A group of regional electricity network operators needs a hexacopter with folding arms to inspect overhead lines. It will carry cameras and laser scanners, and lift pilot cords over crossings. Two-person crews work from vans, often several kilometres from a depot. They fly from tracks and field edges in dry weather, and store the aircraft on a van shelf between spans.

The group buys by open tender under one framework contract. Offers are compared on price and on repair: depot fitters with ordinary hex keys must be able to change any damaged arm, leg or propeller. The aircraft must broadcast remote identification, as aviation rules require.

The operators already own payload cradles, which clip to two round bars, and chargers for 22.2 V lithium packs. Both stay in use. If one motor stops under full load, the crew must still be able to land under control.

| Need | Target or limit |
|---|---|
| Yearly volume | 120 |
| Payload | 6 kg |
| Payload bars | 12 mm diameter, 150 mm between centres, 150 mm of clear length |
| Free height under the bars, on the ground | at least 350 mm |
| Payload supply | two XT60 outlets, 22.2 V nominal, 10 A each |
| Hover without payload | 1.1 h, drawing 1,000 W |
| Mass with batteries, without payload | at most 11 kg |
| Width across turning propellers | at most 2.0 m |
| Folded, without payload | at most 650 x 650 x 700 mm, without tools |
| One motor stopped, 6 kg aboard | controlled landing |
| Price with batteries | at most 12,000 euros |

# The design

**What the brief asks of each rotor**

I budget 9.57 kg with batteries, so 15.57 kg with payload. A full-load hover needs 15.57 x 9.81 / 6 = 25.5 N a rotor. If one motor stops, the opposite one must idle for balance, and four carry 38.2 N each. These two figures size the drive. For the legs I take a landing at twice the full weight.

**1. Propellers as large as folding allows**

The 2.0 m limit would admit 646 mm propellers on axes 677 mm from the centre. Folded down, those motors would touch the ground. I choose 559 mm (22 inch) propellers at 590 mm. Neighbouring discs clear each other by 31 mm, and the folded motors hang about 83 mm up. Ideal hover power without payload is 480 W, so the drive must reach 48% overall to draw 1,000 W. With 20 inch propellers the same efficiency gives about 1,100 W.

**2. Arms that fold downwards**

The pivots lie 158 mm out, and each rotor is 432 mm further. Folded sideways, a motor's axis would be √(158² + 432²) = 460 mm from the centre, over 920 mm across. Folded upwards, the aircraft would be about 1 m high. Folding down by 82° uses the height that the payload needs anyway.

**3. Two thin hub plates**

At a hinge block's middle, 43 N of peak thrust makes 43 x 0.456 = 19.6 N m. Two 2 mm plates with a 34 mm gap take this as 19.6 / 0.036 = 544 N in their planes. One plate, 56 mm wide at the lug, would need 6.5 mm to stay at 50 MPa. The gap also houses the power board and hinge blocks.

**4. Phenolic laminate for plates and tubes**

Carbon is several times stiffer. Phenolic laminate is cheaper, doesn't conduct beside high-current leads, and doesn't screen the antennas. The price limit decides for it. The arm tube is 25 mm with a 1.5 mm wall. At the socket's mouth it sees 43 x 0.390 = 16.8 N m; with a section modulus of 614 mm³ that is 27 MPa, against the 50 MPa I allow. A 1 mm wall, with 435 mm³, would save 0.1 kg, but edges at clamps and bolts might raise it to about 60 MPa. Here they make 60 x 435 / 614 = 43 MPa. The cross bolts lie at the level of the neutral axis. The price of this choice is a soft arm: at an assumed 8 GPa, a full-load hover lifts the rotor by about 8 mm. Flight tests must show that the autopilot steers steadily with it; if not, the tube must be stiffer.

**5. A hinge that thrust closes**

The pivot lies 12 mm under the tube's axis. Thrust therefore presses the socket's top pad against the hinge block, 24 to 29 mm above the pin. At the pad's lower edge, 43 x 0.432 / 0.024 gives 774 N on pad and pin. Two bronze bushes, each 5 x 6 mm, see 13 MPa and are rated at 250. The catch carries no thrust, only the arm's weight and the jolts of landing. A thumb button moves its cross pin 2.8 mm out of two hooks; a spring returns it.

Block and socket are 7075 aluminium, and the 5 mm pin is hardened stainless steel.

**6. Direct drive**

A 320 rpm/V motor gives 0.03 N m an ampere.

| Case | Thrust | Motor |
|---|---|---|
| Full-load hover | 25.5 N | below its steady rating |
| Steady rating | 33 N | 30 A, 0.9 N m |
| One motor out | 38.2 N | about 35 A, to land at once |
| Controller's limit | 43 N | 40 A, 1.2 N m, 4,300 rpm |

There is no reducer. The shaft turns in two 696 bearings; a wave washer preloads them with 25 x 0.4 = 10 N. The speed controller sits on an aluminium lid under the motor, which cools it.

**7. Blades held at both ends of their pivots**

At 4,300 rpm a 32 g blade, with its centre of mass 122 mm out, pulls with about 790 N. A shoulder screw runs through hub plate, blade and hub bar, so neither end hangs free. A bronze bush spreads the pull to 790 / (8 x 4.4) = 22 MPa in the glass-filled nylon. The 17 x 4.4 mm root runs into the aerofoil without a step.

**8. Two packs in a box under the hub**

Hovering for 1.1 h at 1,000 W takes 1,100 Wh. Two 27 Ah packs hold 1,199 Wh. Peak thrust draws 180 A, so a single pack would overload its 90 A plug. With two packs each plug just reaches its rating, and passes it by 10 A while the payload draws its full 20 A. So I set the autopilot to hold the motors to 2 x 90 - 20 = 160 A, or to less if measurement shows that the packs share unevenly. The packs slide in from the rear between foam guides. Their plugs go up into sockets in the bottom plate.

The payload bars hang below the box. At the 1.7 g that peak thrust gives, 6 kg in mid-span bends a 12 x 1 mm tube to 21 MPa.

**9. Fixed legs**

Each strut leans outwards by 19.5°. Twice the full weight puts 76 N on a leg and 12.9 N m at the upper socket's mouth: 44 MPa in an 18 x 1.5 mm tube, or 47 MPa at the heavier mass estimate below. With a 1 mm wall the 44 MPa would be 60. If the clamp's edge raises it as in the arms, 47 x 43 / 27 makes 75 MPa, above the 50 MPa I allow, so the struts need a thicker wall or a larger tube. A post above each leg joins both hub plates, so that the moment doesn't bend the bottom one alone.

**10. Leads, radios and receiver**

Two 12 AWG wires and a signal lead run through each hinge and tube. They snake inside, which gives the 21 mm that folding draws out. Nylon bushes line the openings. Two outlets feed the payload, each through a 15 A blade fuse and 20 A screw terminals. Their leads are thin-walled, 1.5 mm² and 2.4 mm outside, so a pair passes through a 5.3 mm bush. The autopilot lies on foam under a hinged cover; radios and the remote identification module stand beside it. The satellite receiver and compass stand higher than the cover, on a folding mast, away from the motor currents.

**Making, at 120 aircraft a year**

- **Routed laminate:** hub plates and box panels. Internal corners are rounded for the cutter.
- **Sawn laminate tube:** arms, struts, skids and bars. One jig drills the arms, so socket and mount line up.
- **Milled aluminium:** hinge blocks, sockets, motor mounts, hub bars, leg fittings and bar clamps. Saw slits make the clamps.
- **Turned:** motor bases, bells, shafts, pins, bushes and mast parts. Bells, bases and the mast foot are also milled. Pivot pins are tapped and broached before they are hardened.
- **Laser-cut:** mount lids, the propellers' small hub plates and foam.
- **Printed nylon powder:** the cover and six side panels, which saves their moulds.
- **Moulded:** blades, at 720 of each hand a year, and rubber skid caps.
- **Other pieces:** springs are coiled from stainless wire, door posts are sawn from bar, and the FR4 power board is etched and soldered.
- **Bought:** motor stators, windings and magnet rings, controllers, bearings, packs, electronics and fasteners.

**Assembly and service**

1. Build each motor and screw it to its mount, then join mount, tube and socket.
2. Screw hinge blocks, leg sockets, posts, power board and battery sockets to the bottom plate.
3. Hang the battery box, then fit bars and legs.
4. Pin the arms, with threadlock on the pins' end screws, thread their leads outwards from the hub, and close the controller lids.
5. Drop in the side panels, close the top plate, then add mast, radios and propellers.
6. Slide in and plug the packs, and shut the door.

Blades, hubs and lids need only hex keys. So does an arm tube with its motor: once its leads are unplugged behind the lid, two screws are undone and a loose sleeve is pushed out to free it from the socket. To change a strut, both upper clamps on its side are loosened, so that the skid comes down with its two struts. For a pivot pin, a 2.5 mm key holds the head while a 1.5 mm key undoes the screw and washer at the other end; a clip there would need a screwdriver.

**Check against the brief**

- **120 a year:** met by the choice of processes; only blades and caps need moulds.
- **6 kg payload:** to be tested. Thrust is 258 N, or about 239 N with the motors held to 160 A, against 153 N of weight. The arm tubes' 43 MPa at clamps and bolts is an estimate, and stronger motors may need a thicker wall. Each batch of tubes needs a proof load. If it fails, carbon tube of the same size fits. For pilot cords, the pull of a dragging or snagged cord isn't worked out, and no device to drop it is in the model yet; both must be settled with the buyer.
- **Payload bars:** met; 12 mm, 150 mm apart, 150 mm clear.
- **Free height:** met; 392 mm under the clamps. Antennas beside the bars reach down to 356 mm, so above that a payload must be narrower than 178 mm. The buyer must say whether the cradles are.
- **Payload supply:** met; two XT60 outlets, each with a 15 A blade fuse, which is meant for about 12 A steadily. A 10 A fuse would be meant for only about 8 A.
- **1.1 h at 1,000 W:** to be tested, and missed if the heavier mass estimate below holds. At 9.57 kg it uses 92% of the energy, so the reserve is thin even then.
- **11 kg:** budget 9.57 kg, but a first estimate from the pieces is 10.7 kg; to be weighed. At 10.7 kg a hover without payload would take about 1,180 W, and even a full discharge would last only about 1.01 h. About 1.1 kg must come off, plus what other changes add; if it can't, will the buyer take a shorter hover?
- **2.0 m width:** met, 1,739 mm.
- **Folded size without tools:** met, about 582 x 520 x 625 mm. Nothing brakes an arm, so it must be let down by hand.
- **One motor stopped:** missed at the heavier estimate. 38.2 N needed at the budgeted mass, or 41.0 N at the estimate, and 43 N available; the landing is to be tested. At 41.0 N only 5% is left for steering, so stronger motors must be chosen, and the parts they load worked out again. Even then four rotors can't hold the heading, so the test must include landing while the aircraft turns.
- **22.2 V chargers:** met for voltage, with 6S packs of 22.2 V; the chargers' plugs and settings are still to be checked against the packs.
- **Remote identification:** module fitted; approval to be tested.
- **Repair with hex keys:** met for propellers, legs, an arm's tube with its motor, and the arm's socket.
- **12,000 euros:** not costed, which must be done before release. Laminate instead of carbon, printed panels and flat cut parts serve it.

Other weak spots remain. In a full-load hover the blade root is estimated near its steady limit of 27.5 MPa, and needs an endurance test. A broken blade can injure, so the root must first be thickened, as peak thrust requires. There is no main fuse; unplugging the packs isolates them. Against fire, each pack needs a fuse that carries every flight current. Vented motor housings also rule out rain.

Still missing from the model that follows; all three hold up its release:

1. Choose the motors, then settle tubes, struts, blade roots, pack fuses and current limit.
2. Save weight, weigh, and if need be ask the buyer.
3. Settle the pilot cord's pull with the buyer, and the device to drop it.

design.py (build123d, millimetres) builds the pieces and their assembly, and ends with product, the parts list, where each made piece names the folder of its shop programs. Part 1 of 4:

FILE: design.py
"""Six-rotor aircraft with folding arms, 1,180 mm wheelbase. The nose points to +y, arm 1 to +x."""

from collections import namedtuple
from functools import cache
from math import acos, asin, atan2, cos, degrees, hypot, radians, sin, sqrt, tan

from build123d import *


# ---- Aircraft
ROTOR_R = 590
ARM_ANGLES = range(0, 360, 60)
HEIGHT, CLEARANCE, SKID_X = 617, 430, 278
M3_CLEAR, LEAD_IN = 3.4, 0.5
TAP_DRILL = {2.5: 2.05, 3: 2.5, 4: 3.3}

# ---- Hub
PLATE_T, HUB_R, HUB_GAP, BAY_H = 2, 127, 34, 100
FLOOR_Z = CLEARANCE + PLATE_T
HUB_Z = FLOOR_Z + BAY_H  # underside of the bottom plate
DECK_Z = HUB_Z + PLATE_T
ARM_Z = DECK_Z + HUB_GAP / 2
TOP_Z = DECK_Z + HUB_GAP + PLATE_T
LUG_R, LUG_TIP_W, LUG_ROOT_R, LUG_ROOT_W, LUG_BLEND, LUG_CORNER = 152.5, 44, 115, 56, 14, 4
LUG_SCREW_R, LUG_SCREW_Y = (120, 149), 12
SPACER_R, SPACER_AF, INNER_SPACERS, STUD_L = 111, 5.5, [(70.5, 7.5), (-70.5, 7.5)], 8
PANEL_INSET, PANEL_T, PANEL_PLAY, PANEL_END_R, PANEL_EYE_D, PANEL_EYE_T = 1.5, 1.6, 0.4, 149, 11, 3
DISPLAY, DISPLAY_WINDOW, DISPLAY_R = (4, 36, 20), (30, 15), 120.5
HOOD, HOOD_ANGLE, HOOD_R, BUZZER_D, BUZZER_H = (15, 27, 18), -5, 138, 12, 9
DECK_SLOT, LEAD_HOLE_D = (60, 13), 7
TOP_SLOTS = [((34, -5), *DECK_SLOT, 90), ((-34, -5), *DECK_SLOT, 90), ((0, 58), *DECK_SLOT, 0)]  # centre, length, width, angle
PDB_D, PDB_T, PDB_POST_H, PDB_POST_R, PDB_POST_ANGLES, OUTLET_R = 132, 2, 6, 58, (0, 60, 180, 240), 62
XT60_PITCH, PLUG_NOSE, PLUG_WALL, PLUG_PLAY = 7.2, 7, 0.8, 0.1
PDB_INLET, INLET_PITCH, PDB_LOGIC_X, PDB_LOGIC_Y = (15, -30), 14, (-28, -1, 26), 27.5
GH_PITCH, GH_WIRE_D = 1.25, 1  # JST GH plug, and the thickest wire that it takes
PDB_FUSE, FUSE_PINS, PDB_PAYLOAD, TERMINAL_PITCH = (TOP_SLOTS[0][0][0], -17.5), (3.4, 9.92), (47.5, -6), 5.08  # the fuses stand under the side slots

# ---- Arm hinge; its origin lies on the pivot, x outwards
PIVOT_R, PIVOT_DROP, FOLD = 158, 12, 82  # folded, the four slanting arms lie against the payload rails
PIVOT_Z = ARM_Z - PIVOT_DROP
BLOCK_W, BLOCK_FACE, BLOCK_BACK = 32, -5.2, -42.5
BLOCK_LOW, BLOCK_HIGH = DECK_Z - PIVOT_Z, DECK_Z + HUB_GAP - PIVOT_Z
WAIST_L, WAIST_W, WAIST_X, WAIST_CORNER, CABLE_D = 21, 27, -23.5, 4.2, 14
KNUCKLE_R, KNUCKLE_W, FORK_W, CHEEK_Z = 5, 20.8, 22, 5.3
STOP_PAD_Z = 24  # above this height the socket bears on the block's face
PIN_D, PIN_PLAY, PIN_HEAD_D, PIN_HEAD_H, PIN_KEY, PIN_FLOAT, PIN_WASHER = 5, 0.03, 7.5, 1.6, 2.5, 0.3, (8, 2.7, 0.8)
BUSH_D, BUSH_L, BUSH_FLANGE_D, BUSH_FLANGE_T, BUSH_PRESS = 6, 6, 10, 0.5, 0.03
CHEEK_END, TOE_LOW, TOE_FLAT, TOE_CHAMFER = 13, -10.5, 2.5, 3.5
HOOK_Y, HOOK_W, HOOK_LOW, HOOK_HIGH, HOOK_TIP, HOOK_SLOT = 8.8, 5, 22.4, BLOCK_HIGH, 10.6, 3.3
HOOK_EDGE, HOOK_RELIEF = 0.4, (3.6, 1.7)
POCKET_W, POCKET_LOW, POCKET_HIGH, POCKET_END, POCKET_CORNER = 6.7, 19, 30.3, HOOK_TIP + 0.5, 1.6
HEAD_END, HEAD_TOP, HEAD_CHAMFER, SOCKET_END, SLEEVE_D, TUBE_SEAT = 8, 34, 2, 42, 29, CHEEK_END + 1
CATCH_D, CATCH_L, CATCH_X, CATCH_Z, CATCH_SLOT, LATCH_TRAVEL = 3, 30, 1.4, 23, 3.1, 2.8
STEM_D, STEM_BORE, STEM_TAIL, BUTTON_D, BUTTON_H, BUTTON_TOP = 5.95, 6, 2.8, 9, 2, 43
SPRING_SEAT_D, SPRING_SEAT_Z = 8.5, 30.5
LATCH_SPRING = dict(wire=0.6, outer=7.8, active_coils=5, free_length=17, fitted_length=BUTTON_TOP - BUTTON_H - SPRING_SEAT_Z)
EAR_W, EAR_Z, EAR_START, EAR_SCREW, SLIT_W, SAW_D = 10, -11, 30, (36, -7.3), 1.1, 40
EAR_BLEND = 4.2
SOCKET_SLIT = (29, -18.5)  # where the slitting saw's centre stops
CROSS_BOLT_X, KNOB_D, KNOB_L, SPOT_D, SPOT_DEPTH = 22, 8, 10, 8.5, 0.5
BOLT_SLEEVE_D, BOLT_SLEEVE_BORE, BOLT_HOLE_D = 4.5, 3.2, 4.6
SPOT_Y = SLEEVE_D / 2 - SPOT_DEPTH
LINER_T, LINER_PLAY, LINER_COLLAR, BLOCK_BUSH_L, CABLE_BUSH_L, SOCKET_LINER_L = 0.8, 0.1, 1, 7.7, 5, 3.2

# ---- Arm tube and motor mount; the mount's origin lies on the rotor axis at the tube's height
TUBE_D, TUBE_WALL, TUBE_PLAY, TUBE_GLUE = 25, 1.5, 0.06, 0.2
MOUNT_IN, MOUNT_OUT, MOUNT_W, MOUNT_H, MOUNT_SHOULDER, MOUNT_CORNER = -41, 24, 40, 30, 9, 2
MOUNT_BLEND = 4.5
COLLAR_END, COLLAR_SEAT, COLLAR_BOLTS = -73, -42, (-68, -56)
MOUNT_ROOF, BAY_WIDE, BAY_LONG, BAY_CORNER = 3, (-22.5, 14, 36), (-37, 21.5, 23.4), 4.2  # from, to, width
LID_T, LID_SCREWS = 1.5, [(x, y) for x in (-27, 19) for y in (-16, 16)]
VENT_L, VENT_W, VENT_X, VENT_Z = 12, 2.6, (-11.5, 3), (-8, -3.5, 1, 5.5)
LOUVRE, LOUVRE_X = (18, 1.5), (-35.5, -32.5, -29.5)
PHASE_X, PHASE_HOLE_D, CLIP_HOLE_D, LIGHT_LEAD_D, LIGHT_LEAD_Z = -23, 11, 12.5, 3, 8
ESC, ESC_X, LIGHT = (44, 22, 10), -2, (6, 36, 24)
PHASE_D, POWER_D, SIGNAL_D = 3.5, 4, 2  # silicone leads of 14 and 12 AWG
POWER_PLUG, PHASE_PLUG, BULLET_PIN_L = (4, 6, 16), (3.5, 4.8, 13), 4.5  # bullet plugs: pin, sleeve, length
POWER_PORT, PHASE_PORT, PORT_L = (-6, 3.2, 13.3), (17, 5.2, 18.8), 5  # on the controller: x, y and z of the outer socket
TUBE_START = PIVOT_R + TUBE_SEAT
TUBE_L = ROTOR_R + COLLAR_SEAT - TUBE_START

# ---- Motor, size 6007; z = 0 on the mount's roof
MOTOR_Z = ARM_Z + MOUNT_H / 2
MOTOR_D, MOTOR_H, MOTOR_PCD = 66, 24, 25
BASE_D, BASE_T, SHOULDER_D, SEAT_D, TOWER_D, BASE_WINDOW = 60, 2, 35, 32, 19, (18.5, 27.5, 7)
BEARING_BORE, BEARING_D, BEARING_W, INNER_RING_D, OUTER_RING_BORE, LIP_T, BEARING_GLUE = 6, 15, 5, 8.9, 9, 1, 0.03
BEARING_TOP, INNER_SPACER = 3 * BEARING_W, (8, 6.1, BEARING_W - 0.1)
STATOR_D, STATOR_Z, STATOR_H, YOKE_D, SLOTS, TOOTH_W, SHOE_T, SHOE_GAP = 60, 7, 7, 39, 24, 2.2, 1.2, 1.8
COIL_IN, COIL_OUT, COIL_W, COIL_END = 20.2, 28.3, 4.8, 2.4
RING_LOW, RING_TOP, RING_T, POLES, MAGNET, GLUE = 3, 18, 1.2, 28, (1.3, 5.6, 9), 0.06
BELL_FLAT_D, BELL_RIM_Z, SPIGOT_H, SPIGOT_BORE, BELL_WINDOW, BELL_SPOKES = 30, 19.6, 2, 61, (19.5, 30, 4), 6
SHAFT_D, SHAFT_PRESS, SHAFT_HEAD_D, SHAFT_HEAD_H, SHAFT_TAIL, JOURNAL_PLAY = 8, 0.03, 10, 2, 2.5, 0.012
PRELOAD_WASHER = (8, 6.1, 0.5)  # outside, bore, fitted height
CLIPS = {4: (9, 0.7), 5: (11, 0.7)}  # DIN 6799 by groove: outside, thickness
CLIP_PLAY = 0.05

# ---- Propeller, 22 x 8 inch; z = 0 on the bell
BLADE_PIVOT, BAR_W, BAR_T, BOSS_L, BAR_GAP, CAP_T, HUB_SCREW_X, CAP_WINDOW = 23, 17, 4, 27, 6, 2, 9, (12, 0.5, 6.5)
ROOT_T, ROOT_L, SHOULDER_SCREW_D, WASHER_T = 4.4, 10, 5, 1
BLADE_NECK_L, NOSE_CHORD = 22, 0.06  # the root's square section runs out into the aerofoil over this length, and its side becomes this share of the chord
EYE_D, EYE_L, ROOT_BORE, WASHER_BORE, WASHER_D, SPRING_WASHER_D = 8, 5.8, 8.1, 8.4, 16, 15
BLADE_Z = BAR_T + WASHER_T + ROOT_T / 2
BLADE_ROWS = [  # station, leading edge y and z, trailing edge y and z, thickness
    (ROOT_L, BAR_W / 2, 0, -BAR_W / 2, 0, ROOT_T), (11, 8.5, 0, -8.5, 0, 4.5), (13, 8.6, 0, -8.9, -0.1, 5), (17, 9.3, 0.4, -12.3, -1.8, 5), (23, 10.8, 0.8, -18.5, -5.2, 4.8),
    (32, 13.5, 1.3, -25.5, -9.3, 4.5), (43, 16, 1.8, -28, -12, 4.3), (58, 17.5, 2, -27.5, -12.3, 4.1), (80, 18.5, 2.2, -26, -10.8, 3.9),
    (105, 18.5, 2.4, -23.5, -8.4, 3.6), (135, 17.5, 2.7, -20.5, -5.6, 3.2), (165, 16, 3, -17.5, -3.3, 2.8), (195, 14.2, 3.3, -14.5, -1.3, 2.5),
    (220, 12.5, 3.6, -12, 0, 2.2), (236, 11.3, 3.8, -10.2, 0.8, 2), (245, 10.6, 4.2, -9.3, 1.5, 1.8), (250, 9.8, 5.4, -9.4, 2.9, 1.6),
    (253.5, 7.8, 7.3, -10, 5, 1.4), (256.5, 3, 9.7, -11, 8, 1.2)]
CAMBER, EDGE_T, BLADE_SECTIONS = 0.035, 0.8, 80
CONING = 1  # degree; the blade's own pull then relieves its neck of the thrust's moment
BOSS_GAP = BLADE_PIVOT - BOSS_L / 2
BLADE_FOLD = 180 - degrees(asin(BAR_W / 2 / hypot(BOSS_GAP, BAR_W / 2)) + atan2(BAR_W / 2, BOSS_GAP))  # the root meets the boss
BLADE_STOW = 93  # both folded, their tips meet
ROTOR_POSE = [(88.5, 9, -7), (153.5, 3, -11), (26.5, -6, 13), (85, -5.5, 12), (150.5, -5.5, 6.5), (32, 5, -10.5)]  # bar, blade a, blade b

# ---- Landing gear; socket and tee have z along the strut
LEG_LEAN, LEG_Y, STRUT_D, STRUT_WALL, BARREL_D = 19.5, 43, 18, 1.5, 22
SKID_D, SKID_WALL, SKID_L, FOOT_D, FOOT_L, FOOT_END, FOOT_HOLE, FOOT_GRIP = 16, 1, 470, 26, 44, 5, 5, 0.6
FOOT_GROOVES, FOOT_GROOVE_R, FOOT_EDGE = (15, 29), 1.5, 3
SKID_Z = FOOT_D / 2
LEG_L = (HUB_Z - SKID_Z) / cos(radians(LEG_LEAN))
LEG_X = SKID_X - LEG_L * sin(radians(LEG_LEAN))
LEG_HEAD_X, LEG_HEAD_W, LEG_HEAD_H, LEG_SOCKET_L, LEG_EAR_X, LEG_SCREW = (-11.5, 18.5), 33, 12, 44, 18.5, (15, -36)
LEG_SLIT, LEG_SCREW_X = (26.5, -31), 8.4
LEG_POST_FOOT, LEG_POST_W, LEG_POST_NECK = (25, 8, 12), 10.5, 6.6
TEE_SLEEVE_D, TEE_SLEEVE_L, TEE_SEAT, TEE_TOP, TEE_SCREWS, TEE_SLIT = 20, 36, 11, 47, (25, 41), (-26.5, 30)
STRUT_L = round(LEG_L - LEG_HEAD_H - TEE_SEAT - 0.05, 1)

# ---- Battery box and payload rails
BOX_T, BOX_X, BOX_FRONT, BOX_BACK = 1.5, 80, 103.5, -115  # outer faces of sides and front, inner face of the door
FLOOR_W, FLOOR_L, FLOOR_FRONT, ROW_PITCH, ROW_HOLES = 166, 224, 105.5, 10, 13
TAB_L, TAB_ROOT, SLOT_W, SIDE_TABS, SIDE_TOP_TABS, FRONT_TABS = 16, 1.3, 1.7, (-60, 60), (-20, 20), (-30, 30)
POST_X = LUG_SCREW_R[0] * cos(radians(60)) + LUG_SCREW_Y * sin(radians(60))  # the posts screw into the hinge blocks
ROW_Y = LUG_SCREW_R[0] * sin(radians(60)) - LUG_SCREW_Y * cos(radians(60))
DOOR_POST, DOOR_PLAY, SIDE_SCREW_Z = 8, 0.5, 25
DOOR_POST_AT = (BOX_X - BOX_T - DOOR_POST / 2, BOX_BACK + DOOR_POST / 2)
PACK, PACK_X, MAT, PRESS_PAD, PRESS_PAD_Y = (64, 192, 90), 32.1, (128, 180, 3), (120, 24, 6.5), (-58, 72)  # the packs slide in 0.5 mm under the pads
PACK_LOOP, PACK_LOOP_Z, PACK_LOOP_T, PACK_BOSS = (54, 17, 20), 22, 1.5, (16, 15, 12)
GUIDE, GUIDE_RAMP, BUFFER, BUFFER_X = (14, 160, 10), (6, 20), (20, 19, 6), 50
DOOR_BUFFER, DOOR_BUFFER_Z = (22, 30, 20), 66  # the shut door squeezes it by 1 mm against the pack
RAIL_D, RAIL_WALL, RAIL_L, RAIL_X, RAIL_DROP, RAIL_FREE = 12, 1, 325, 75, 22, 150
CLAMP_D, CLAMP_L, CLAMP_EAR, CLAMP_SCREW_Z, CLAMP_FOOT, CLAMP_BOLT_X = 18, 19, -16, -12.4, (-30, 28, 4), 50
RAIL_Z = CLEARANCE - RAIL_DROP
LIDAR_PLATE, LIDAR_Y, LIDAR_SCREW_X, LIDAR_BOLT_X, LIDAR, LENS_D, LENS_L = (54, 92, 127), 116, 15, 20, (44, 20, 12), 18, 13

# ---- Cover and what stands on the top plate
COVER_BASE, COVER_TOP, COVER_Y, SKIRT_H, COVER_WALL = (98, 164, 12), (50, 100, 3), -5, 12.5, 1.6
LEDGE, LEDGE_H = 1.2, 5
COVER_H = HEIGHT - TOP_Z
SCOOP_Z, SCOOP_X, SCOOP_L, SCOOP_FLARE = 14, 39, 46, 0.9
COVER_NOTCHES, NOTCH = [(1, 36), (-1, 52), (1, -30)], (16, 9)
COVER_FRONT = COVER_Y + COVER_BASE[1] / 2
HINGE_PLATE_W, HINGE_PLATE_Y, HINGE_PLATE_T = 84, (COVER_FRONT + LEDGE + 0.5, 97), 1.5
HINGE_Y, HINGE_Z, HINGE_D, LEAF_T, HINGE_W, COVER_OPEN = COVER_FRONT + 3, 4, 4, 1, 26, 106
FIXED_LEAF, FIXED_SCREWS, MOVING_LEAF_H, MOVING_SCREWS = (38, 13), (15, 89), 12.3, (9, 9.5)
MAGNET_D, MAGNET_T, MAGNET_Y = 10, 2, -78.5
PAD, CARRIER, CUBE, CUBE_SUNK = (20, 14, 4), (44, 94, 17), (38, 38, 22), 8
LINK, LINK_AT, LINK_ANGLE, LINK_PADS, LINK_PORT = (76, 30, 16), (92.5, 62), -62, (-20, 27), (8, 3)
FAN, FAN_PITCH = (30, 10), 24
ID_EAR, ID_EAR_D, FLANGE_T = (9, -19), 8, 1
ID_MODULE, ID_AT, RADIO, RADIO_AT, RADIO_ANGLE = (27, 30, 11), (-80, -20), (26, 14, 9), (-97, 33), 149
WHIP_REACH, WHIP_D, WHIP_L, SMA_D, SMA_PITCH, SMA_L = 42, 8, 88, 6.35, 0.706, 7  # SMA thread 1/4-36
SWITCH, SWITCH_AT, SWITCH_ANGLE, SWITCH_FLANGE, SWITCH_SCREW = (24, 11, 7), (68, -31), 64, (30, 25.5), (11.5, 9)
PADDLE_AT, PADDLE, PADDLE_STEM, PADDLE_LEAN, AUX_HOLE = (92, 71), (6, 21, 138), (10, 50), 20, (85, 81)
XT60, XT60_AT, ARM_PLUG = (16, 8, 16), (98, 94, 401), (16, 8, 23)
XT90, XT90_AT, XT90_PITCH, XT90_SHROUD, XT90_FLANGE, XT90_SCREW_X = (21, 10, 30), (24, -104), 11, (24, 12, 17), (40, 14, 4), 16  # XT90E panel socket

# ---- Mast; z = 0 on the top plate
MAST_X = LUG_SCREW_R[0]
MAST_BASE, POST_D, POST_H, MAST_PIN_Z, MAST_PIN_D, MAST_SLOT, MAST_PLAY = (13, 35, 3), 12, 32, 23, 2.5, 6.2, 0.15
CONE_Z, CONE_ANGLE, POST_ROUND = 24.5, 7, 2.5
ROD_D, ROD_L, ROD_CLIP_Z = 6, 111, 42.5  # above the pin
MAST_FOLD = round(90 + degrees(asin(2 * MAST_PLAY / POST_D)), 1)  # the rod meets the floor of the slot
LOCK_D, LOCK_L, LOCK_NECK_D, LOCK_TAPER = 15, 31, 11, (12, 22)
LOCK_SEAT, LOCK_GUIDE, LOCK_SPRING_D, LOCK_PLAY, LOCK_TRAVEL = 8, 14, 8.6, 0.03, 9
LOCK_LOW = 2.5  # the locked collar leaves the pin free
MAST_SPRING = dict(wire=0.5, outer=7.8, active_coils=7, free_length=28, fitted_length=ROD_CLIP_Z - LOCK_LOW - LOCK_SEAT - LOCK_GUIDE)
DISH_D, DISH_T, DISH_HUB_D, DISH_GRIP, DISH_PLAY, DISH_SCREW_L = 40, 3, 13, 11, 0.1, 6
PUCK_D, PUCK_H, PUCK_FOOT_D, PUCK_WINDOW = 66, 16, 46, (8, 6)

# ---- Blade holder, for transport
HOLDER_W, HOLDER_L, HOLDER_T, HOLDER_NOSE, HOLDER_SLOT, HOLDER_SLOT_X, HOLDER_AT = 80, 62, 12, 19, (64, 12), 47, (-12, -70)
HOLDER_WINDOW, HOLDER_WINDOW_X = (34, 9), 28

UP, DOWN, OUT, IN, LEFT, RIGHT = (0, 0, 1), (0, 0, -1), (1, 0, 0), (-1, 0, 0), (0, 1, 0), (0, -1, 0)
ON_BASE = (Align.CENTER, Align.CENTER, Align.MIN)
SIDES = (1, -1)

# A hole enters at a point; a tapped one has the tap drill's d, and its thread at the major diameter.
Bore = namedtuple("Bore", "at along d depth tap thread ream", defaults=(0, 0, False))


def tapped(at, along, size, thread, depth=None):
    return Bore(at, along, TAP_DRILL[size], depth or thread + 2, size, thread)


def drill(holes):
    """Cuts the holes from the part that is being built."""
    for sizes in ([(hole, hole.d, hole.depth) for hole in holes], [(hole, hole.tap, hole.thread) for hole in holes if hole.tap]):
        if sizes:
            add([Solid.make_cylinder(d / 2, depth, Plane(hole.at, z_dir=hole.along)) for hole, d, depth in sizes], mode=Mode.SUBTRACT)


def far_end(hole):
    """The same hole, entered from its other end."""
    return hole._replace(at=tuple(Vector(hole.at) + Vector(hole.along) * hole.depth), along=tuple(-v for v in hole.along))


def lead_in(*holes):
    """Chamfers the holes' mouths in the part that is being built."""
    add([Solid.make_cone(hole.d / 2 + LEAD_IN, hole.d / 2 - LEAD_IN, 2 * LEAD_IN, Plane(hole.at, z_dir=hole.along)) for hole in holes], mode=Mode.SUBTRACT)


def polar(r, angle, y=0):
    """A point r out and y to the left on the ray at that angle."""
    return r * cos(radians(angle)) - y * sin(radians(angle)), r * sin(radians(angle)) + y * cos(radians(angle))


def span(x0, x1, y0, y1, corner=0, mode=Mode.ADD):
    """A rectangle between limits, in the sketch that is being built."""
    with Locations(((x0 + x1) / 2, (y0 + y1) / 2)):
        if corner:
            RectangleRounded(abs(x1 - x0), abs(y1 - y0), corner, mode=mode)
        else:
            Rectangle(abs(x1 - x0), abs(y1 - y0), mode=mode)


def turned(outline):
    """The half section (radius, z) of a round piece."""
    with BuildSketch(Plane.XZ) as section:
        with BuildLine():
            Polyline(*outline, close=True)
        make_face()
    return section.sketch


def ring(outside, inside, length):
    with BuildPart() as piece:
        with BuildSketch():
            Circle(outside / 2)
            Circle(inside / 2, mode=Mode.SUBTRACT)
        extrude(amount=length)
    return piece.part


def block(size, corner=0):
    with BuildPart() as piece:
        with BuildSketch():
            span(-size[0] / 2, size[0] / 2, -size[1] / 2, size[1] / 2, corner)
        extrude(amount=size[2])
    return piece.part


# ======== Hub

LUG_SCREWS = [polar(r, a, side * LUG_SCREW_Y) for a in ARM_ANGLES for r in LUG_SCREW_R for side in SIDES]
RIM_SPACERS = [polar(SPACER_R, a + 30) for a in ARM_ANGLES]
SPACERS = RIM_SPACERS + INNER_SPACERS
BOX_POSTS = [(sx * POST_X, sy * ROW_Y) for sx in SIDES for sy in SIDES]
DOOR_POSTS = [(side * DOOR_POST_AT[0], DOOR_POST_AT[1]) for side in SIDES]
PDB_POSTS = [polar(PDB_POST_R, a) for a in PDB_POST_ANGLES]
LEG_POSTS, FREE_SPACERS = [RIM_SPACERS[k] for k in (0, 2, 3, 5)], [RIM_SPACERS[1], RIM_SPACERS[4], *INNER_SPACERS]
LEG_POST_AT = (LEG_POSTS[0][0] - LEG_X, LEG_POSTS[0][1] - LEG_Y)  # from the middle of a leg socket's top
POST_SCREWS = [(x + side * LEG_SCREW_X, y) for x, y in LEG_POSTS for side in SIDES]
LEG_SCREWS = [(x, y - 2 * LEG_POST_AT[1] * (1 if y > 0 else -1)) for x, y in POST_SCREWS]
XT90_SCREWS = [(sx * XT90_AT[0] + side * XT90_SCREW_X, XT90_AT[1]) for sx in SIDES for side in SIDES]
SWITCH_SCREWS = [tuple(Vector(SWITCH_AT) + Vector(polar(side * SWITCH_SCREW[0], SWITCH_ANGLE, SWITCH_SCREW[1])))[:2] for side in SIDES]
FLANGE_SCREWS = [*SWITCH_SCREWS, (ID_AT[0] + ID_EAR[0], ID_AT[1] + ID_EAR[1])]
LEAF_SCREWS = [(side * FIXED_SCREWS[0], FIXED_SCREWS[1]) for side in SIDES]
PAYLOAD_WAYS, LIDAR_WAY = [(side * AUX_HOLE[0], AUX_HOLE[1]) for side in SIDES], (0, ROW_Y)
SLOT_L = TAB_L + 2 * TAB_ROOT + 0.6


def through(points, d, thickness=PLATE_T):
    return [Bore((x, y, thickness), DOWN, d, thickness) for x, y in points]


def tab_slots(side_tabs):
    sides = [((side * (BOX_X - BOX_T / 2), y), SLOT_L, SLOT_W, 90) for side in SIDES for y in side_tabs]
    return sides + [((x, BOX_FRONT - BOX_T / 2), SLOT_L, SLOT_W, 0) for x in FRONT_TABS]


@cache
def hub_outline():
    with BuildSketch() as outline:
        Circle(HUB_R)
        with PolarLocations(0, len(ARM_ANGLES)):
            Polygon((LUG_ROOT_R, -LUG_ROOT_W / 2), (LUG_R, -LUG_TIP_W / 2), (LUG_R, LUG_TIP_W / 2), (LUG_ROOT_R, LUG_ROOT_W / 2), align=None)
        fillet([v for v in outline.vertices() if hypot(v.X, v.Y) < HUB_R + 1 and abs(v.Y) > 1], LUG_BLEND)
        fillet([v for v in outline.vertices() if hypot(v.X, v.Y) > LUG_R], LUG_CORNER)
    return outline.sketch


def routed(outline, holes, slots=(), thickness=PLATE_T):
    with BuildPart() as plate:
        with BuildSketch():
            add(outline)
            for centre, length, width, angle in slots:
                with Locations(centre):
                    SlotOverall(length, width, rotation=angle, mode=Mode.SUBTRACT)
        extrude(amount=thickness)
        drill(holes)
    return plate.part


TOP_HOLES = through(LUG_SCREWS + SPACERS + LEAF_SCREWS + FLANGE_SCREWS, M3_CLEAR) + through([(0, MAGNET_Y)], MAGNET_D + 0.1)
BOTTOM_HOLES = (through(LUG_SCREWS + FREE_SPACERS + POST_SCREWS + LEG_SCREWS + PDB_POSTS + DOOR_POSTS + XT90_SCREWS, M3_CLEAR)
                + through([(side * PADDLE_AT[0], PADDLE_AT[1]) for side in SIDES], SMA_D + 0.15)
                + through([*PAYLOAD_WAYS, LIDAR_WAY], LEAD_HOLE_D))


def make_top_plate():
    return routed(hub_outline(), TOP_HOLES, TOP_SLOTS)


def make_bottom_plate():
    with BuildSketch() as outline:
        add(hub_outline())
        with Locations([(side * XT90_AT[0], XT90_AT[1]) for side in SIDES]):  # windows for the battery sockets
            RectangleRounded(XT90_SHROUD[0] + 0.4, XT90_SHROUD[1] + 0.4, 2.6, mode=Mode.SUBTRACT)
    return routed(outline.sketch, BOTTOM_HOLES, tab_slots(SIDE_TOP_TABS))


HINGE_PLATE_HOLES = through(LEAF_SCREWS, M3_CLEAR, HINGE_PLATE_T)


def make_hinge_plate():
    """A doubler under the cover's hinge."""
    back, front = HINGE_PLATE_Y
    with BuildSketch() as outline:
        with BuildLine():
            bow = ThreePointArc((HINGE_PLATE_W / 2, back), (0, front), (-HINGE_PLATE_W / 2, back))
            Line(bow @ 1, bow @ 0)
        make_face()
        fillet(outline.vertices(), 1.5)
    return routed(outline.sketch, HINGE_PLATE_HOLES, thickness=HINGE_PLATE_T)


PANEL_H = HUB_GAP - PANEL_PLAY


def make_hub_panel():
    """Follows the plates' rim from one hinge block to the next, and hangs on a spacer or leg post by an eye."""
    rim = hub_outline().rotate(Axis.Z, 30)
    flank = BLOCK_W / 2 + PANEL_PLAY
    with BuildSketch() as sector:
        Polygon((flank / sin(radians(30)), 0), polar(PANEL_END_R, -30, flank), polar(PANEL_END_R, -30, LUG_TIP_W),
                polar(PANEL_END_R, 30, -LUG_TIP_W), polar(PANEL_END_R, 30, -flank), align=None)
    with BuildPart() as panel:
        with BuildSketch():
            add(offset(rim, -PANEL_INSET, mode=Mode.PRIVATE))
            add(offset(rim, -PANEL_INSET - PANEL_T, mode=Mode.PRIVATE), mode=Mode.SUBTRACT)
            add(sector.sketch, mode=Mode.INTERSECT)
            for side in SIDES:  # returns that lie against the hinge blocks
                with Locations(Location(polar(PANEL_END_R - PANEL_T / 2, side * 30, -side * (flank + 2.1)), side * 30)):
                    Rectangle(PANEL_T, 4.2)
        extrude(amount=PANEL_H)
        with BuildSketch(Plane.XY.offset(PANEL_H - PANEL_EYE_T)):
            with Locations((SPACER_R, 0)):
                Circle(PANEL_EYE_D / 2)
            span(SPACER_R, HUB_R - PANEL_INSET - PANEL_T / 2, -PANEL_EYE_D / 2, PANEL_EYE_D / 2)
            with Locations((SPACER_R, 0)):
                Circle(SPACER_AF / sqrt(3) + PANEL_PLAY, mode=Mode.SUBTRACT)
        extrude(amount=PANEL_EYE_T)
    return panel.part


def make_display_panel():
    """The rear panel, with a flat seat and a window for the display"""
    with BuildPart() as panel:
        add(make_hub_panel())
        with BuildSketch(Plane.XY.offset((PANEL_H - DISPLAY[2]) / 2 - 1)):
            Circle(HUB_R - PANEL_INSET - PANEL_T / 2)
            span(DISPLAY_R, HUB_R, -DISPLAY[1] / 2 - 1, DISPLAY[1] / 2 + 1, mode=Mode.INTERSECT)
        extrude(amount=DISPLAY[2] + 2)
        with BuildSketch(Plane.YZ.offset(DISPLAY_R)):
            with Locations((0, PANEL_H / 2)):
                RectangleRounded(*DISPLAY_WINDOW, 1.5)
        extrude(amount=HUB_R - DISPLAY_R, mode=Mode.SUBTRACT)
    return panel.part


def make_buzzer_panel():
    """The rear left panel, with a hood for the buzzer."""
    face = Plane((*polar(HOOD_R, HOOD_ANGLE), PANEL_H / 2), x_dir=(*polar(1, HOOD_ANGLE + 90), 0), z_dir=(*polar(1, HOOD_ANGLE), 0))
    with BuildPart() as panel:
        add(make_hub_panel())
        with BuildSketch(face):
            RectangleRounded(HOOD[1], HOOD[2], 3)
        extrude(amount=-HOOD[0])
        with BuildSketch(face.offset(-PANEL_T)):
            RectangleRounded(HOOD[1] - 2 * PANEL_T, HOOD[2] - 2 * PANEL_T, 1.5)
        extrude(amount=-HOOD[0], mode=Mode.SUBTRACT)
        with BuildSketch(face):
            Circle(1.5)
        extrude(amount=-PANEL_T, mode=Mode.SUBTRACT)
    return panel.part


OUTLET_PINS_R = OUTLET_R - XT60[2] + 3


def make_power_board():
    """Bare distribution board"""
    with BuildPart() as board:
        Cylinder(PDB_D / 2, PDB_T, align=ON_BASE)
        drill(through(PDB_POSTS, 3.2, PDB_T))
        drill(through([polar(OUTLET_PINS_R, a + 30, pole * XT60_PITCH / 2) for a in ARM_ANGLES for pole in SIDES], 2.7, PDB_T))
        for (x, y), pitch, d in ((PDB_INLET, INLET_PITCH, 4.4), (PDB_PAYLOAD, TERMINAL_PITCH, 1.3)):
            drill(through([(side * x + pole * pitch / 2, y) for side in SIDES for pole in SIDES], d, PDB_T))
        drill(through([(side * PDB_FUSE[0] + sx * FUSE_PINS[0] / 2, PDB_FUSE[1] + sy * FUSE_PINS[1] / 2) for side in SIDES for sx in SIDES for sy in SIDES], 1.78, PDB_T))
    return board.part


def cover_body(inset):
    """The cover's outer shape, or the room inside it."""
    slope = (COVER_BASE[0] - COVER_TOP[0]) / 2 / (COVER_H - SKIRT_H)
    with BuildPart() as body:
        for z, (width, length, corner), shrink in ((0, COVER_BASE, inset), (SKIRT_H, COVER_BASE, inset), (COVER_H - inset, COVER_TOP, inset * 0.5)):
            with BuildSketch(Plane.XY.offset(z - inset * 0.45 * (z == SKIRT_H))):
                with Locations((0, COVER_Y)):
                    RectangleRounded(width - 2 * shrink, length - 2 * shrink, corner - shrink)
        loft(ruled=True)
        for side in SIDES:  # the scoop in each flank
            for z, x in ((SCOOP_Z - inset, SCOOP_X - inset * 0.7), (COVER_H + 1, COVER_TOP[0] / 2 - inset * 1.1 + 1 - slope)):
                near, far = SCOOP_L / 2 + inset, SCOOP_L / 2 + inset + 20 * SCOOP_FLARE
                with BuildSketch(Plane.XY.offset(z)):
                    Polygon(*[(side * (x + dx), COVER_Y + side * y) for dx, y in ((0, near), (0, -near), (20, -far), (20, far))], align=None)
            loft(ruled=True, mode=Mode.SUBTRACT)
    return body.part


def make_cover():
    with BuildPart() as cover:
        add(cover_body(0))
        with BuildSketch():  # the ledge round the rim leaves room for the hinge
            with Locations((0, COVER_Y)):
                RectangleRounded(COVER_BASE[0] + 2 * LEDGE, COVER_BASE[1] + 2 * LEDGE, COVER_BASE[2] + LEDGE)
            span(-HINGE_W / 2 - 0.5, HINGE_W / 2 + 0.5, COVER_FRONT, HINGE_Y, mode=Mode.SUBTRACT)
        extrude(amount=LEDGE_H)
        add(cover_body(COVER_WALL), mode=Mode.SUBTRACT)
        with BuildSketch():  # bosses for the hinge screws and the magnet
            for side in SIDES:
                span(side * MOVING_SCREWS[0] - 3, side * MOVING_SCREWS[0] + 3, COVER_FRONT - 8, COVER_FRONT - 1)
            span(-MAGNET_D / 2 - 2, MAGNET_D / 2 + 2, COVER_FRONT - COVER_BASE[1] + 1, MAGNET_Y + MAGNET_D / 2 + 2)
        extrude(amount=SKIRT_H)
        drill([Bore((side * MOVING_SCREWS[0], COVER_FRONT, MOVING_SCREWS[1]), RIGHT, 1.7, 8) for side in SIDES])
        drill([Bore((0, MAGNET_Y, 0), UP, MAGNET_D + 0.3, MAGNET_T + 0.1)])
        for side, y in COVER_NOTCHES:  # ways for the cables
            with BuildSketch(Plane.YZ.offset(side * COVER_BASE[0] / 2)):
                with Locations((y, 0)):
                    RectangleRounded(NOTCH[0], 2 * NOTCH[1], 3)
            extrude(amount=2 * COVER_WALL, both=True, mode=Mode.SUBTRACT)
    return cover.part


# ======== Arm hinge

BLOCK_TAPS = [tapped((r - PIVOT_R, side * LUG_SCREW_Y, z), way, 3, 7) for r in LUG_SCREW_R for side in SIDES for z, way in ((BLOCK_HIGH, DOWN), (BLOCK_LOW, UP))]
BLOCK_CABLE_WAY = Bore((BLOCK_FACE, 0, PIVOT_DROP), IN, CABLE_D, BLOCK_FACE - BLOCK_BACK)
BLOCK_PIVOT = Bore((0, BLOCK_W / 2, 0), RIGHT, PIN_D, BLOCK_W, ream=True)


def make_hinge_block():
    """Stands between the hub plates. Its face takes the thrust, its hooks the arm's weight, the toes of its lugs the folded arm.
    The rising catch pin meets the hooks' level undersides at 21 degrees, so the arm clicks shut when dry."""
    def stop(z):
        return (CHEEK_Z - z * cos(radians(FOLD))) / sin(radians(FOLD)), z

    with BuildPart() as hinge:
        with BuildSketch(Plane.XY.offset(BLOCK_LOW)):
            span(BLOCK_BACK, BLOCK_FACE, -BLOCK_W / 2, BLOCK_W / 2)
            with Locations((WAIST_X, 0)):
                RectangleRounded(WAIST_L, WAIST_W, WAIST_CORNER, mode=Mode.SUBTRACT)
        extrude(amount=HUB_GAP)
        with BuildSketch(Plane.XZ.offset(FORK_W / 2), Plane.XZ.offset(-BLOCK_W / 2)):
            with BuildLine():
                lug = Polyline(polar(KNUCKLE_R, 10), stop(TOE_LOW + TOE_FLAT), stop(TOE_LOW), (BLOCK_FACE + TOE_CHAMFER, TOE_LOW), (BLOCK_FACE, TOE_LOW + TOE_CHAMFER),
                               (BLOCK_FACE, KNUCKLE_R), (0, KNUCKLE_R))
                RadiusArc(lug @ 1, lug @ 0, KNUCKLE_R)
            make_face()
        extrude(amount=(BLOCK_W - FORK_W) / 2)
        with BuildSketch(Plane.XZ.offset(HOOK_Y), Plane.XZ.offset(-HOOK_Y)):
            Polygon((BLOCK_FACE, HOOK_LOW), (HOOK_TIP - HOOK_EDGE, HOOK_LOW), (HOOK_TIP, HOOK_LOW + HOOK_EDGE), (HOOK_TIP, HOOK_HIGH - HOOK_RELIEF[1]),
                    (HOOK_TIP - HOOK_RELIEF[0], HOOK_HIGH), (BLOCK_FACE, HOOK_HIGH), align=None)
            with Locations((CATCH_X, CATCH_Z - LATCH_TRAVEL / 2)):
                SlotCenterToCenter(LATCH_TRAVEL + 0.2, HOOK_SLOT, rotation=90, mode=Mode.SUBTRACT)
        extrude(amount=HOOK_W / 2, both=True)
        drill([*BLOCK_TAPS, BLOCK_CABLE_WAY, BLOCK_PIVOT])
        lead_in(far_end(BLOCK_PIVOT))
    return hinge.part


def clamp_screw(at, along):
    """Clear through the near ear, tapped through the far one."""
    start = Vector(at) - Vector(along) * EAR_W / 2
    return [Bore(tuple(start), along, M3_CLEAR, EAR_W / 2), tapped(tuple(start), along, 3, EAR_W, EAR_W)]


def eared(d, reach):
    """A sleeve's outline with a keel along +x, which is slit into two ears."""
    with BuildSketch() as outline:
        Circle(d / 2)
        span(0, reach, -EAR_W / 2, EAR_W / 2)
        fillet([v for v in outline.vertices() if 0 < v.X < d / 2], EAR_BLEND)
    return outline.sketch


def slit(stop, run):
    """What a slitting saw takes on its way in along run."""
    with BuildSketch(Plane.XZ) as cut:
        with Locations((stop[0] + run[0] / 2, stop[1] + run[1] / 2)):
            SlotCenterToCenter(hypot(*run), SAW_D, rotation=degrees(atan2(run[1], run[0])))
    return cut.sketch


def spot_faces(holes):
    """Flats for the heads and nuts at one end of cross bolts."""
    return [hole._replace(d=SPOT_D, depth=SPOT_DEPTH) for hole in holes]


SOCKET_EAR = clamp_screw((EAR_SCREW[0], 0, EAR_SCREW[1]), RIGHT)
SOCKET_SEAT = Bore((SOCKET_END, 0, PIVOT_DROP), IN, TUBE_D + TUBE_PLAY, SOCKET_END - TUBE_SEAT)
SOCKET_CROSS = Bore((CROSS_BOLT_X, SLEEVE_D / 2, PIVOT_DROP), RIGHT, BOLT_HOLE_D, SLEEVE_D)
SOCKET_PIVOT = Bore((0, KNUCKLE_W / 2, 0), RIGHT, BUSH_D - BUSH_PRESS, KNUCKLE_W, ream=True)
SOCKET_CABLE_WAY = Bore((BLOCK_FACE, 0, PIVOT_DROP), OUT, CABLE_D, TUBE_SEAT - BLOCK_FACE)
SOCKET_STEM = Bore((CATCH_X, 0, HEAD_TOP), DOWN, STEM_BORE, HEAD_TOP - PIVOT_DROP - 3, ream=True)
SOCKET_SPRING_SEAT = Bore((CATCH_X, 0, HEAD_TOP), DOWN, SPRING_SEAT_D, HEAD_TOP - SPRING_SEAT_Z)


def make_arm_socket():
    with BuildPart() as socket:
        with BuildSketch(Plane.YZ.offset(BLOCK_FACE)) as head:
            span(-BLOCK_W / 2, BLOCK_W / 2, CHEEK_Z, HEAD_TOP)
            chamfer(head.vertices().group_by(Axis.Y)[-1], HEAD_CHAMFER)
        extrude(amount=HEAD_END - BLOCK_FACE)
        with BuildSketch(Plane.YZ.offset(HEAD_END)):  # the cheeks run on beside the sleeve, to meet the lugs' toes
            y, z = polar(SLEEVE_D / 2, degrees(acos(SLEEVE_D / BLOCK_W)))
            with Locations((0, PIVOT_DROP)):
                Circle(SLEEVE_D / 2)
                Polygon((BLOCK_W / 2, -PIVOT_DROP), (BLOCK_W / 2, 0), (y, z), (-y, z), (-BLOCK_W / 2, 0), (-BLOCK_W / 2, -PIVOT_DROP), align=None)
            span(-BLOCK_W, BLOCK_W, EAR_Z, CHEEK_Z, mode=Mode.SUBTRACT)
        extrude(amount=CHEEK_END - HEAD_END)
        with BuildSketch(Plane.XZ):  # knuckle
            Circle(KNUCKLE_R)
            span(-KNUCKLE_R, CHEEK_END, 0, CHEEK_Z)
            span(0, CHEEK_END, -KNUCKLE_R, 0)
        extrude(amount=KNUCKLE_W / 2, both=True)
        with BuildSketch(Plane.YZ.offset(CHEEK_END)):
            with Locations(Location((0, PIVOT_DROP), -90)):
                add(eared(SLEEVE_D, PIVOT_DROP - EAR_Z))
        extrude(amount=SOCKET_END - CHEEK_END)
        with BuildSketch(Plane.XZ):  # the keel runs out into the knuckle
            Polygon((CHEEK_END, -KNUCKLE_R), (CHEEK_END, EAR_Z), (EAR_START, EAR_Z), align=None)
        extrude(amount=EAR_W / 2, both=True, mode=Mode.SUBTRACT)
        with BuildSketch(Plane.YZ.offset(BLOCK_FACE)):  # the back is relieved below the stop pad, flush with the knuckle
            span(-BLOCK_W / 2, BLOCK_W / 2, CHEEK_Z, STOP_PAD_Z)
        extrude(amount=-KNUCKLE_R - BLOCK_FACE, mode=Mode.SUBTRACT)
        with BuildSketch(Plane.YZ.offset(BLOCK_FACE)):  # pockets for the hooks
            for side in SIDES:
                span(side * HOOK_Y - POCKET_W / 2, side * HOOK_Y + POCKET_W / 2, POCKET_LOW, POCKET_HIGH, POCKET_CORNER)
        extrude(amount=POCKET_END - BLOCK_FACE, mode=Mode.SUBTRACT)
        with BuildSketch(Plane.XZ):  # the catch pin's slot, whose ends stop the button
            with Locations((CATCH_X, CATCH_Z - LATCH_TRAVEL / 2)):
                SlotOverall(LATCH_TRAVEL + CATCH_D, CATCH_SLOT, rotation=90)
        extrude(amount=BLOCK_W / 2, both=True, mode=Mode.SUBTRACT)
        drill([SOCKET_SEAT])
        extrude(slit(SOCKET_SLIT, (SAW_D, 0)), amount=SLIT_W / 2, both=True, mode=Mode.SUBTRACT)
        drill([*SOCKET_EAR, SOCKET_CROSS, SOCKET_PIVOT, SOCKET_CABLE_WAY, SOCKET_STEM, SOCKET_SPRING_SEAT])
        drill(spot_faces([SOCKET_CROSS, far_end(SOCKET_CROSS)]))
        lead_in(SOCKET_SEAT, SOCKET_PIVOT, far_end(SOCKET_PIVOT), SOCKET_SPRING_SEAT)
    return socket.part


PIN_END = -BLOCK_W - PIN_FLOAT  # the washer is screwed against this end, and leaves the pin its float
PIN_TAP, PIN_PILOT = tapped((0, 0, PIN_END), UP, 2.5, 5.5), Bore((0, 0, PIN_HEAD_H), DOWN, PIN_KEY + 0.1, 3)


def make_pivot_pin():
    """Hardened and ground: it carries 800 N at full thrust, and more when a folded arm is pushed against its stop."""
    r = (PIN_D - PIN_PLAY) / 2
    with BuildPart() as pin:
        revolve(turned([(0, PIN_END), (r - 0.3, PIN_END), (r, PIN_END + 0.3), (r, 0), (PIN_HEAD_D / 2, 0), (PIN_HEAD_D / 2, PIN_HEAD_H), (0, PIN_HEAD_H)]))
        with BuildSketch(Plane.XY.offset(PIN_HEAD_H)):  # a hex key holds the pin here
            RegularPolygon(PIN_KEY / 2, 6, major_radius=False)
        extrude(amount=-2, mode=Mode.SUBTRACT)
        drill([PIN_TAP, PIN_PILOT])
    return pin.part


BUTTON_UNDER = BUTTON_TOP - BUTTON_H - CATCH_Z
BUTTON_CROSS = Bore((0, STEM_D / 2, 0), RIGHT, CATCH_D - 0.02, STEM_D, ream=True)

def make_latch_button():
    """Its origin lies on the catch pin."""
    r = STEM_D / 2
    with BuildPart() as button:
        revolve(turned([(0, -STEM_TAIL), (r - 0.3, -STEM_TAIL), (r, 0.3 - STEM_TAIL), (r, BUTTON_UNDER), (BUTTON_D / 2, BUTTON_UNDER),
                        (BUTTON_D / 2, BUTTON_UNDER + BUTTON_H), (0, BUTTON_UNDER + BUTTON_H)]))
        drill([BUTTON_CROSS])
    return button.part


def coil(spring):
    return ring(spring["outer"], spring["outer"] - 2 * spring["wire"], spring["fitted_length"])


def make_latch_spring():
    return coil(LATCH_SPRING)


KNOB_TAP = tapped((0, 0, 0), UP, 3, 7.8, 8.7)


def make_knob():
    """The cap nut of the socket's cross bolt."""
    with BuildPart() as knob:
        Cylinder(KNOB_D / 2, KNOB_L, align=ON_BASE)
        chamfer(knob.edges().sort_by(Axis.Z)[-1], 1)
        drill([KNOB_TAP])
    return knob.part


# ======== Arm

TUBE_HOLES = [Bore((0, TUBE_D / 2, r - TUBE_START), RIGHT, BOLT_HOLE_D, TUBE_D) for r in (PIVOT_R + CROSS_BOLT_X, *(ROTOR_R + x for x in COLLAR_BOLTS))]


def make_arm_tube():
    with BuildPart() as tube:
        add(ring(TUBE_D, TUBE_D - 2 * TUBE_WALL, TUBE_L))
        drill(TUBE_HOLES)
    return tube.part


def mount_outline():
    neck = SLEEVE_D / 2 + 0.2
    with BuildSketch() as outline:
        bend = degrees(acos(1 - (MOUNT_W / 2 - neck) / (MOUNT_SHOULDER + MOUNT_BLEND)))
        turn = (MOUNT_IN + MOUNT_BLEND * sin(radians(bend)), neck + MOUNT_BLEND * (1 - cos(radians(bend))))
        shoulder = (MOUNT_IN + (MOUNT_BLEND + MOUNT_SHOULDER) * sin(radians(bend)), MOUNT_W / 2)
        with BuildLine():
            for side in SIDES:
                RadiusArc((MOUNT_IN, side * neck), (turn[0], side * turn[1]), -side * MOUNT_BLEND)
                RadiusArc((turn[0], side * turn[1]), (shoulder[0], side * shoulder[1]), side * MOUNT_SHOULDER)
            Polyline(shoulder, (MOUNT_OUT, MOUNT_W / 2), (MOUNT_OUT, -MOUNT_W / 2), (shoulder[0], -MOUNT_W / 2))
            Line((MOUNT_IN, neck), (MOUNT_IN, -neck))
        make_face()
        fillet(outline.vertices().group_by(Axis.X)[-1], MOUNT_CORNER)
    return outline.sketch


MOTOR_SCREWS = [polar(MOTOR_PCD / 2, a) for a in range(45, 360, 90)]
MOUNT_ROOF_HOLES = [Bore((x, y, MOUNT_H / 2), DOWN, d, MOUNT_ROOF) for (x, y), d in [*((p, M3_CLEAR) for p in MOTOR_SCREWS), ((0, 0), CLIP_HOLE_D), ((PHASE_X, 0), PHASE_HOLE_D)]]
MOUNT_LID_TAPS = [tapped((x, y, -MOUNT_H / 2), UP, 2.5, 5.5) for x, y in LID_SCREWS]
MOUNT_SEAT = Bore((COLLAR_END, 0, 0), OUT, TUBE_D + TUBE_GLUE, COLLAR_SEAT - COLLAR_END)
MOUNT_CROSS = [Bore((x, SLEEVE_D / 2, 0), RIGHT, BOLT_HOLE_D, SLEEVE_D) for x in COLLAR_BOLTS]
MOUNT_CABLE_WAY = Bore((COLLAR_SEAT, 0, 0), OUT, CABLE_D, BAY_LONG[0] - COLLAR_SEAT + 1)
MOUNT_LIGHT_WAY = Bore((MOUNT_OUT, 0, LIGHT_LEAD_Z), IN, LIGHT_LEAD_D, MOUNT_OUT - BAY_LONG[1])


def make_motor_mount():
    """A collar that is bonded to the tube, and a vented housing for the speed controller under the motor.
    The collar's bolts tighten against their sleeves, and don't squeeze it."""
    with BuildPart() as mount:
        extrude(mount_outline(), amount=MOUNT_H / 2, both=True)
        with BuildSketch(Plane.YZ.offset(COLLAR_END)):
            Circle(SLEEVE_D / 2)
        extrude(amount=MOUNT_IN - COLLAR_END)
        with BuildSketch(Plane.XY.offset(-MOUNT_H / 2)):
            for start, end, width in (BAY_WIDE, BAY_LONG):
                span(start, end, -width / 2, width / 2, BAY_CORNER)
        extrude(amount=MOUNT_H - MOUNT_ROOF, mode=Mode.SUBTRACT)
        with BuildSketch(Plane.XZ):
            with Locations([(x, z) for x in VENT_X for z in VENT_Z]):
                SlotOverall(VENT_L, VENT_W)
        extrude(amount=MOUNT_W / 2, both=True, mode=Mode.SUBTRACT)
        drill([MOUNT_SEAT])
        lead_in(MOUNT_SEAT)
        drill([*MOUNT_ROOF_HOLES, *MOUNT_LID_TAPS, *MOUNT_CROSS, MOUNT_CABLE_WAY, MOUNT_LIGHT_WAY])
        drill(spot_faces([*MOUNT_CROSS, *map(far_end, MOUNT_CROSS)]))
    return mount.part


def make_mount_lid():
    """Closes the housing and cools the speed controller."""
    with BuildPart() as lid:
        with BuildSketch():
            add(mount_outline())
            with Locations([(x, 0) for x in LOUVRE_X]):
                SlotOverall(*LOUVRE, rotation=90, mode=Mode.SUBTRACT)
        extrude(amount=LID_T)
        drill(through(LID_SCREWS, 2.9, LID_T))
    return lid.part


# ======== Motor

def windows(inner, outer, spoke, count, first):
    with BuildSketch() as openings:
        Circle(outer)
        Circle(inner, mode=Mode.SUBTRACT)
        with PolarLocations(outer / 2, count, first):
            Rectangle(outer + 2, spoke, mode=Mode.SUBTRACT)
        fillet([v for v in openings.vertices() if abs(v.Y) > 0.01], 2.6)
    return openings.sketch


BASE_TAPS = [tapped((x, y, 0), UP, 3, 6) for x, y in MOTOR_SCREWS]
BASE_OUTSIDE = [(BASE_D / 2, 0), (BASE_D / 2, BASE_T), (SHOULDER_D / 2, BASE_T), (SHOULDER_D / 2, STATOR_Z), (SEAT_D / 2, STATOR_Z), (SEAT_D / 2, STATOR_Z + STATOR_H - 0.5),
                (SEAT_D / 2 - 0.5, STATOR_Z + STATOR_H), (TOWER_D / 2, STATOR_Z + STATOR_H), (TOWER_D / 2, BEARING_TOP + LIP_T)]
BEARING_SEAT_R = (BEARING_D + BEARING_GLUE) / 2
BASE_INSIDE = [(BEARING_SEAT_R + 0.3, 0), (BEARING_SEAT_R, 0.3), (BEARING_SEAT_R, BEARING_TOP), (CLIP_HOLE_D / 2, BEARING_TOP), (CLIP_HOLE_D / 2, BEARING_TOP + LIP_T)]


def make_motor_base():
    """Both 696 bearings are bonded in from below, up to a lip that takes the thrust"""
    with BuildPart() as base:
        revolve(turned(BASE_OUTSIDE + BASE_INSIDE[::-1]))
        extrude(windows(*BASE_WINDOW, len(MOTOR_SCREWS), 45), amount=BASE_T, mode=Mode.SUBTRACT)
        drill(BASE_TAPS)
    return base.part


def make_bearing_spacer():
    return ring(BEARING_D - 0.1, CLIP_HOLE_D, BEARING_W)


def make_inner_spacer():
    """A little shorter than the outer one: it leaves the preload to the wave washer, and backs the upper inner ring under a knock"""
    return ring(*INNER_SPACER)


SPIGOT_R = MOTOR_D / 2 - RING_T - GLUE / 2
BELL_SPIGOT = [(SPIGOT_R - 0.3, RING_TOP - SPIGOT_H), (SPIGOT_R, RING_TOP - SPIGOT_H + 0.3), (SPIGOT_R, RING_TOP)]
BELL_TAPS = [tapped((side * HUB_SCREW_X, 0, MOTOR_H), DOWN, 3, MOTOR_H - RING_TOP, MOTOR_H - RING_TOP) for side in SIDES]


def make_motor_bell():
    with BuildPart() as bell:
        revolve(turned([(SHAFT_D / 2, RING_TOP), (SPIGOT_BORE / 2, RING_TOP), (SPIGOT_BORE / 2, RING_TOP - SPIGOT_H), *BELL_SPIGOT,
                        (MOTOR_D / 2, RING_TOP), (MOTOR_D / 2, BELL_RIM_Z), (BELL_FLAT_D / 2, MOTOR_H), (SHAFT_D / 2 + 0.3, MOTOR_H), (SHAFT_D / 2, MOTOR_H - 0.3)]))
        extrude(windows(*BELL_WINDOW, BELL_SPOKES, 0), amount=MOTOR_H, mode=Mode.SUBTRACT)
        drill(BELL_TAPS)
    return bell.part


SHAFT_GROOVE, SHAFT_SHOULDER = (-CLIPS[4][1], CLIP_PLAY), BEARING_TOP + PRELOAD_WASHER[2]


def make_motor_shaft():
    """Hardened, with a g5 journal that slides through both bearings by hand; a wave washer under its shoulder preloads them against the clip.
    Its head holds the bell down against the thrust and centres the propeller hub"""
    r, seat, head = (BEARING_BORE - JOURNAL_PLAY) / 2, (SHAFT_D + SHAFT_PRESS) / 2, SHAFT_HEAD_D / 2 - 0.02
    with BuildPart() as shaft:
        revolve(turned([(0, -SHAFT_TAIL), (r - 0.3, -SHAFT_TAIL), (r, 0.3 - SHAFT_TAIL), (r, SHAFT_GROOVE[0]), (2, SHAFT_GROOVE[0]), (2, SHAFT_GROOVE[1]), (r, SHAFT_GROOVE[1]),
                        (r, SHAFT_SHOULDER), (seat - 0.3, SHAFT_SHOULDER), (seat, SHAFT_SHOULDER + 0.6), (seat, MOTOR_H), (head, MOTOR_H),
                        (head, MOTOR_H + SHAFT_HEAD_H), (0, MOTOR_H + SHAFT_HEAD_H)]))
    return shaft.part


def make_stator():
    with BuildPart() as stack:
        with BuildSketch(Plane.XY.offset(STATOR_Z)):
            Circle(STATOR_D / 2)
            Circle(STATOR_D / 2 - SHOE_T, mode=Mode.SUBTRACT)
            with PolarLocations(STATOR_D / 2, SLOTS, 180 / SLOTS):
                Rectangle(4 * SHOE_T, SHOE_GAP, mode=Mode.SUBTRACT)
            with PolarLocations((YOKE_D + STATOR_D - SHOE_T) / 4 - 0.25, SLOTS):
                Rectangle((STATOR_D - YOKE_D - SHOE_T) / 2 + 0.5, TOOTH_W)
            Circle(YOKE_D / 2)
            Circle((SEAT_D + GLUE) / 2, mode=Mode.SUBTRACT)
        extrude(amount=STATOR_H)
    return stack.part


def make_winding():
    middle = STATOR_Z + STATOR_H / 2
    with BuildPart() as one:
        with BuildSketch(Plane.YZ.offset(COIL_IN)):
            with Locations((0, middle)):
                RectangleRounded(COIL_W, STATOR_H + 2 * COIL_END, 1.8)
                Rectangle(TOOTH_W, STATOR_H, mode=Mode.SUBTRACT)
        extrude(amount=COIL_OUT - COIL_IN)
    with BuildPart() as winding:
        with PolarLocations(0, SLOTS):
            add(one.part)
        with BuildSketch(Plane.XY.offset(STATOR_Z - COIL_END - 0.6)):  # the leads that link the coils
            Circle(COIL_IN + 5)
            Circle(COIL_IN - 0.5, mode=Mode.SUBTRACT)
        extrude(amount=1.5)
    return winding.part


def make_magnet_ring():
    with BuildPart() as rotor:
        with BuildSketch(Plane.XY.offset(RING_LOW)):
            Circle(MOTOR_D / 2)
            Circle(MOTOR_D / 2 - RING_T, mode=Mode.SUBTRACT)
        extrude(amount=RING_TOP - RING_LOW)
        with BuildSketch(Plane.XY.offset(STATOR_Z + (STATOR_H - MAGNET[2]) / 2)):
            with PolarLocations(MOTOR_D / 2 - RING_T - MAGNET[0] / 2 + 0.1, POLES):
                Rectangle(MAGNET[0] + 0.2, MAGNET[1])
        extrude(amount=MAGNET[2])
    return rotor.part


# ======== Propeller

BAR_SCREW_HOLES = through([(side * HUB_SCREW_X, 0) for side in SIDES], 3.2, BAR_T + BAR_GAP)
BAR_TAPS = [tapped((side * BLADE_PIVOT, 0, BAR_T), DOWN, 4, BAR_T, BAR_T) for side in SIDES]
BAR_PILOT = Bore((0, 0, BAR_T + BAR_GAP), DOWN, SHAFT_HEAD_D, BAR_T + BAR_GAP, ream=True)


def make_hub_bar():
    """The boss spaces the hub plate, and its corners stop the folded blades."""
    with BuildPart() as bar:
        with BuildSketch():
            SlotCenterToCenter(2 * BLADE_PIVOT, BAR_W)
        extrude(amount=BAR_T)
        Box(BOSS_L, BAR_W, BAR_T + BAR_GAP, align=ON_BASE)
        drill([*BAR_SCREW_HOLES, *BAR_TAPS, BAR_PILOT])
        lead_in(far_end(BAR_PILOT))
    return bar.part


CAP_PIVOTS = [Bore((side * BLADE_PIVOT, 0, CAP_T), DOWN, SHOULDER_SCREW_D, CAP_T, ream=True) for side in SIDES]


def make_hub_plate():
    with BuildPart() as plate:
        with BuildSketch():
            SlotCenterToCenter(2 * BLADE_PIVOT, BAR_W)
        extrude(amount=CAP_T)
        with BuildSketch() as openings:
            width, tip, base = CAP_WINDOW
            with PolarLocations(0, 2):
                Polygon((0, tip), (width / 2, base), (-width / 2, base), align=None)
            fillet(openings.vertices(), 1)
        extrude(amount=CAP_T, mode=Mode.SUBTRACT)
        drill(CAP_PIVOTS + through([(side * HUB_SCREW_X, 0) for side in SIDES], M3_CLEAR, CAP_T))
    return plate.part
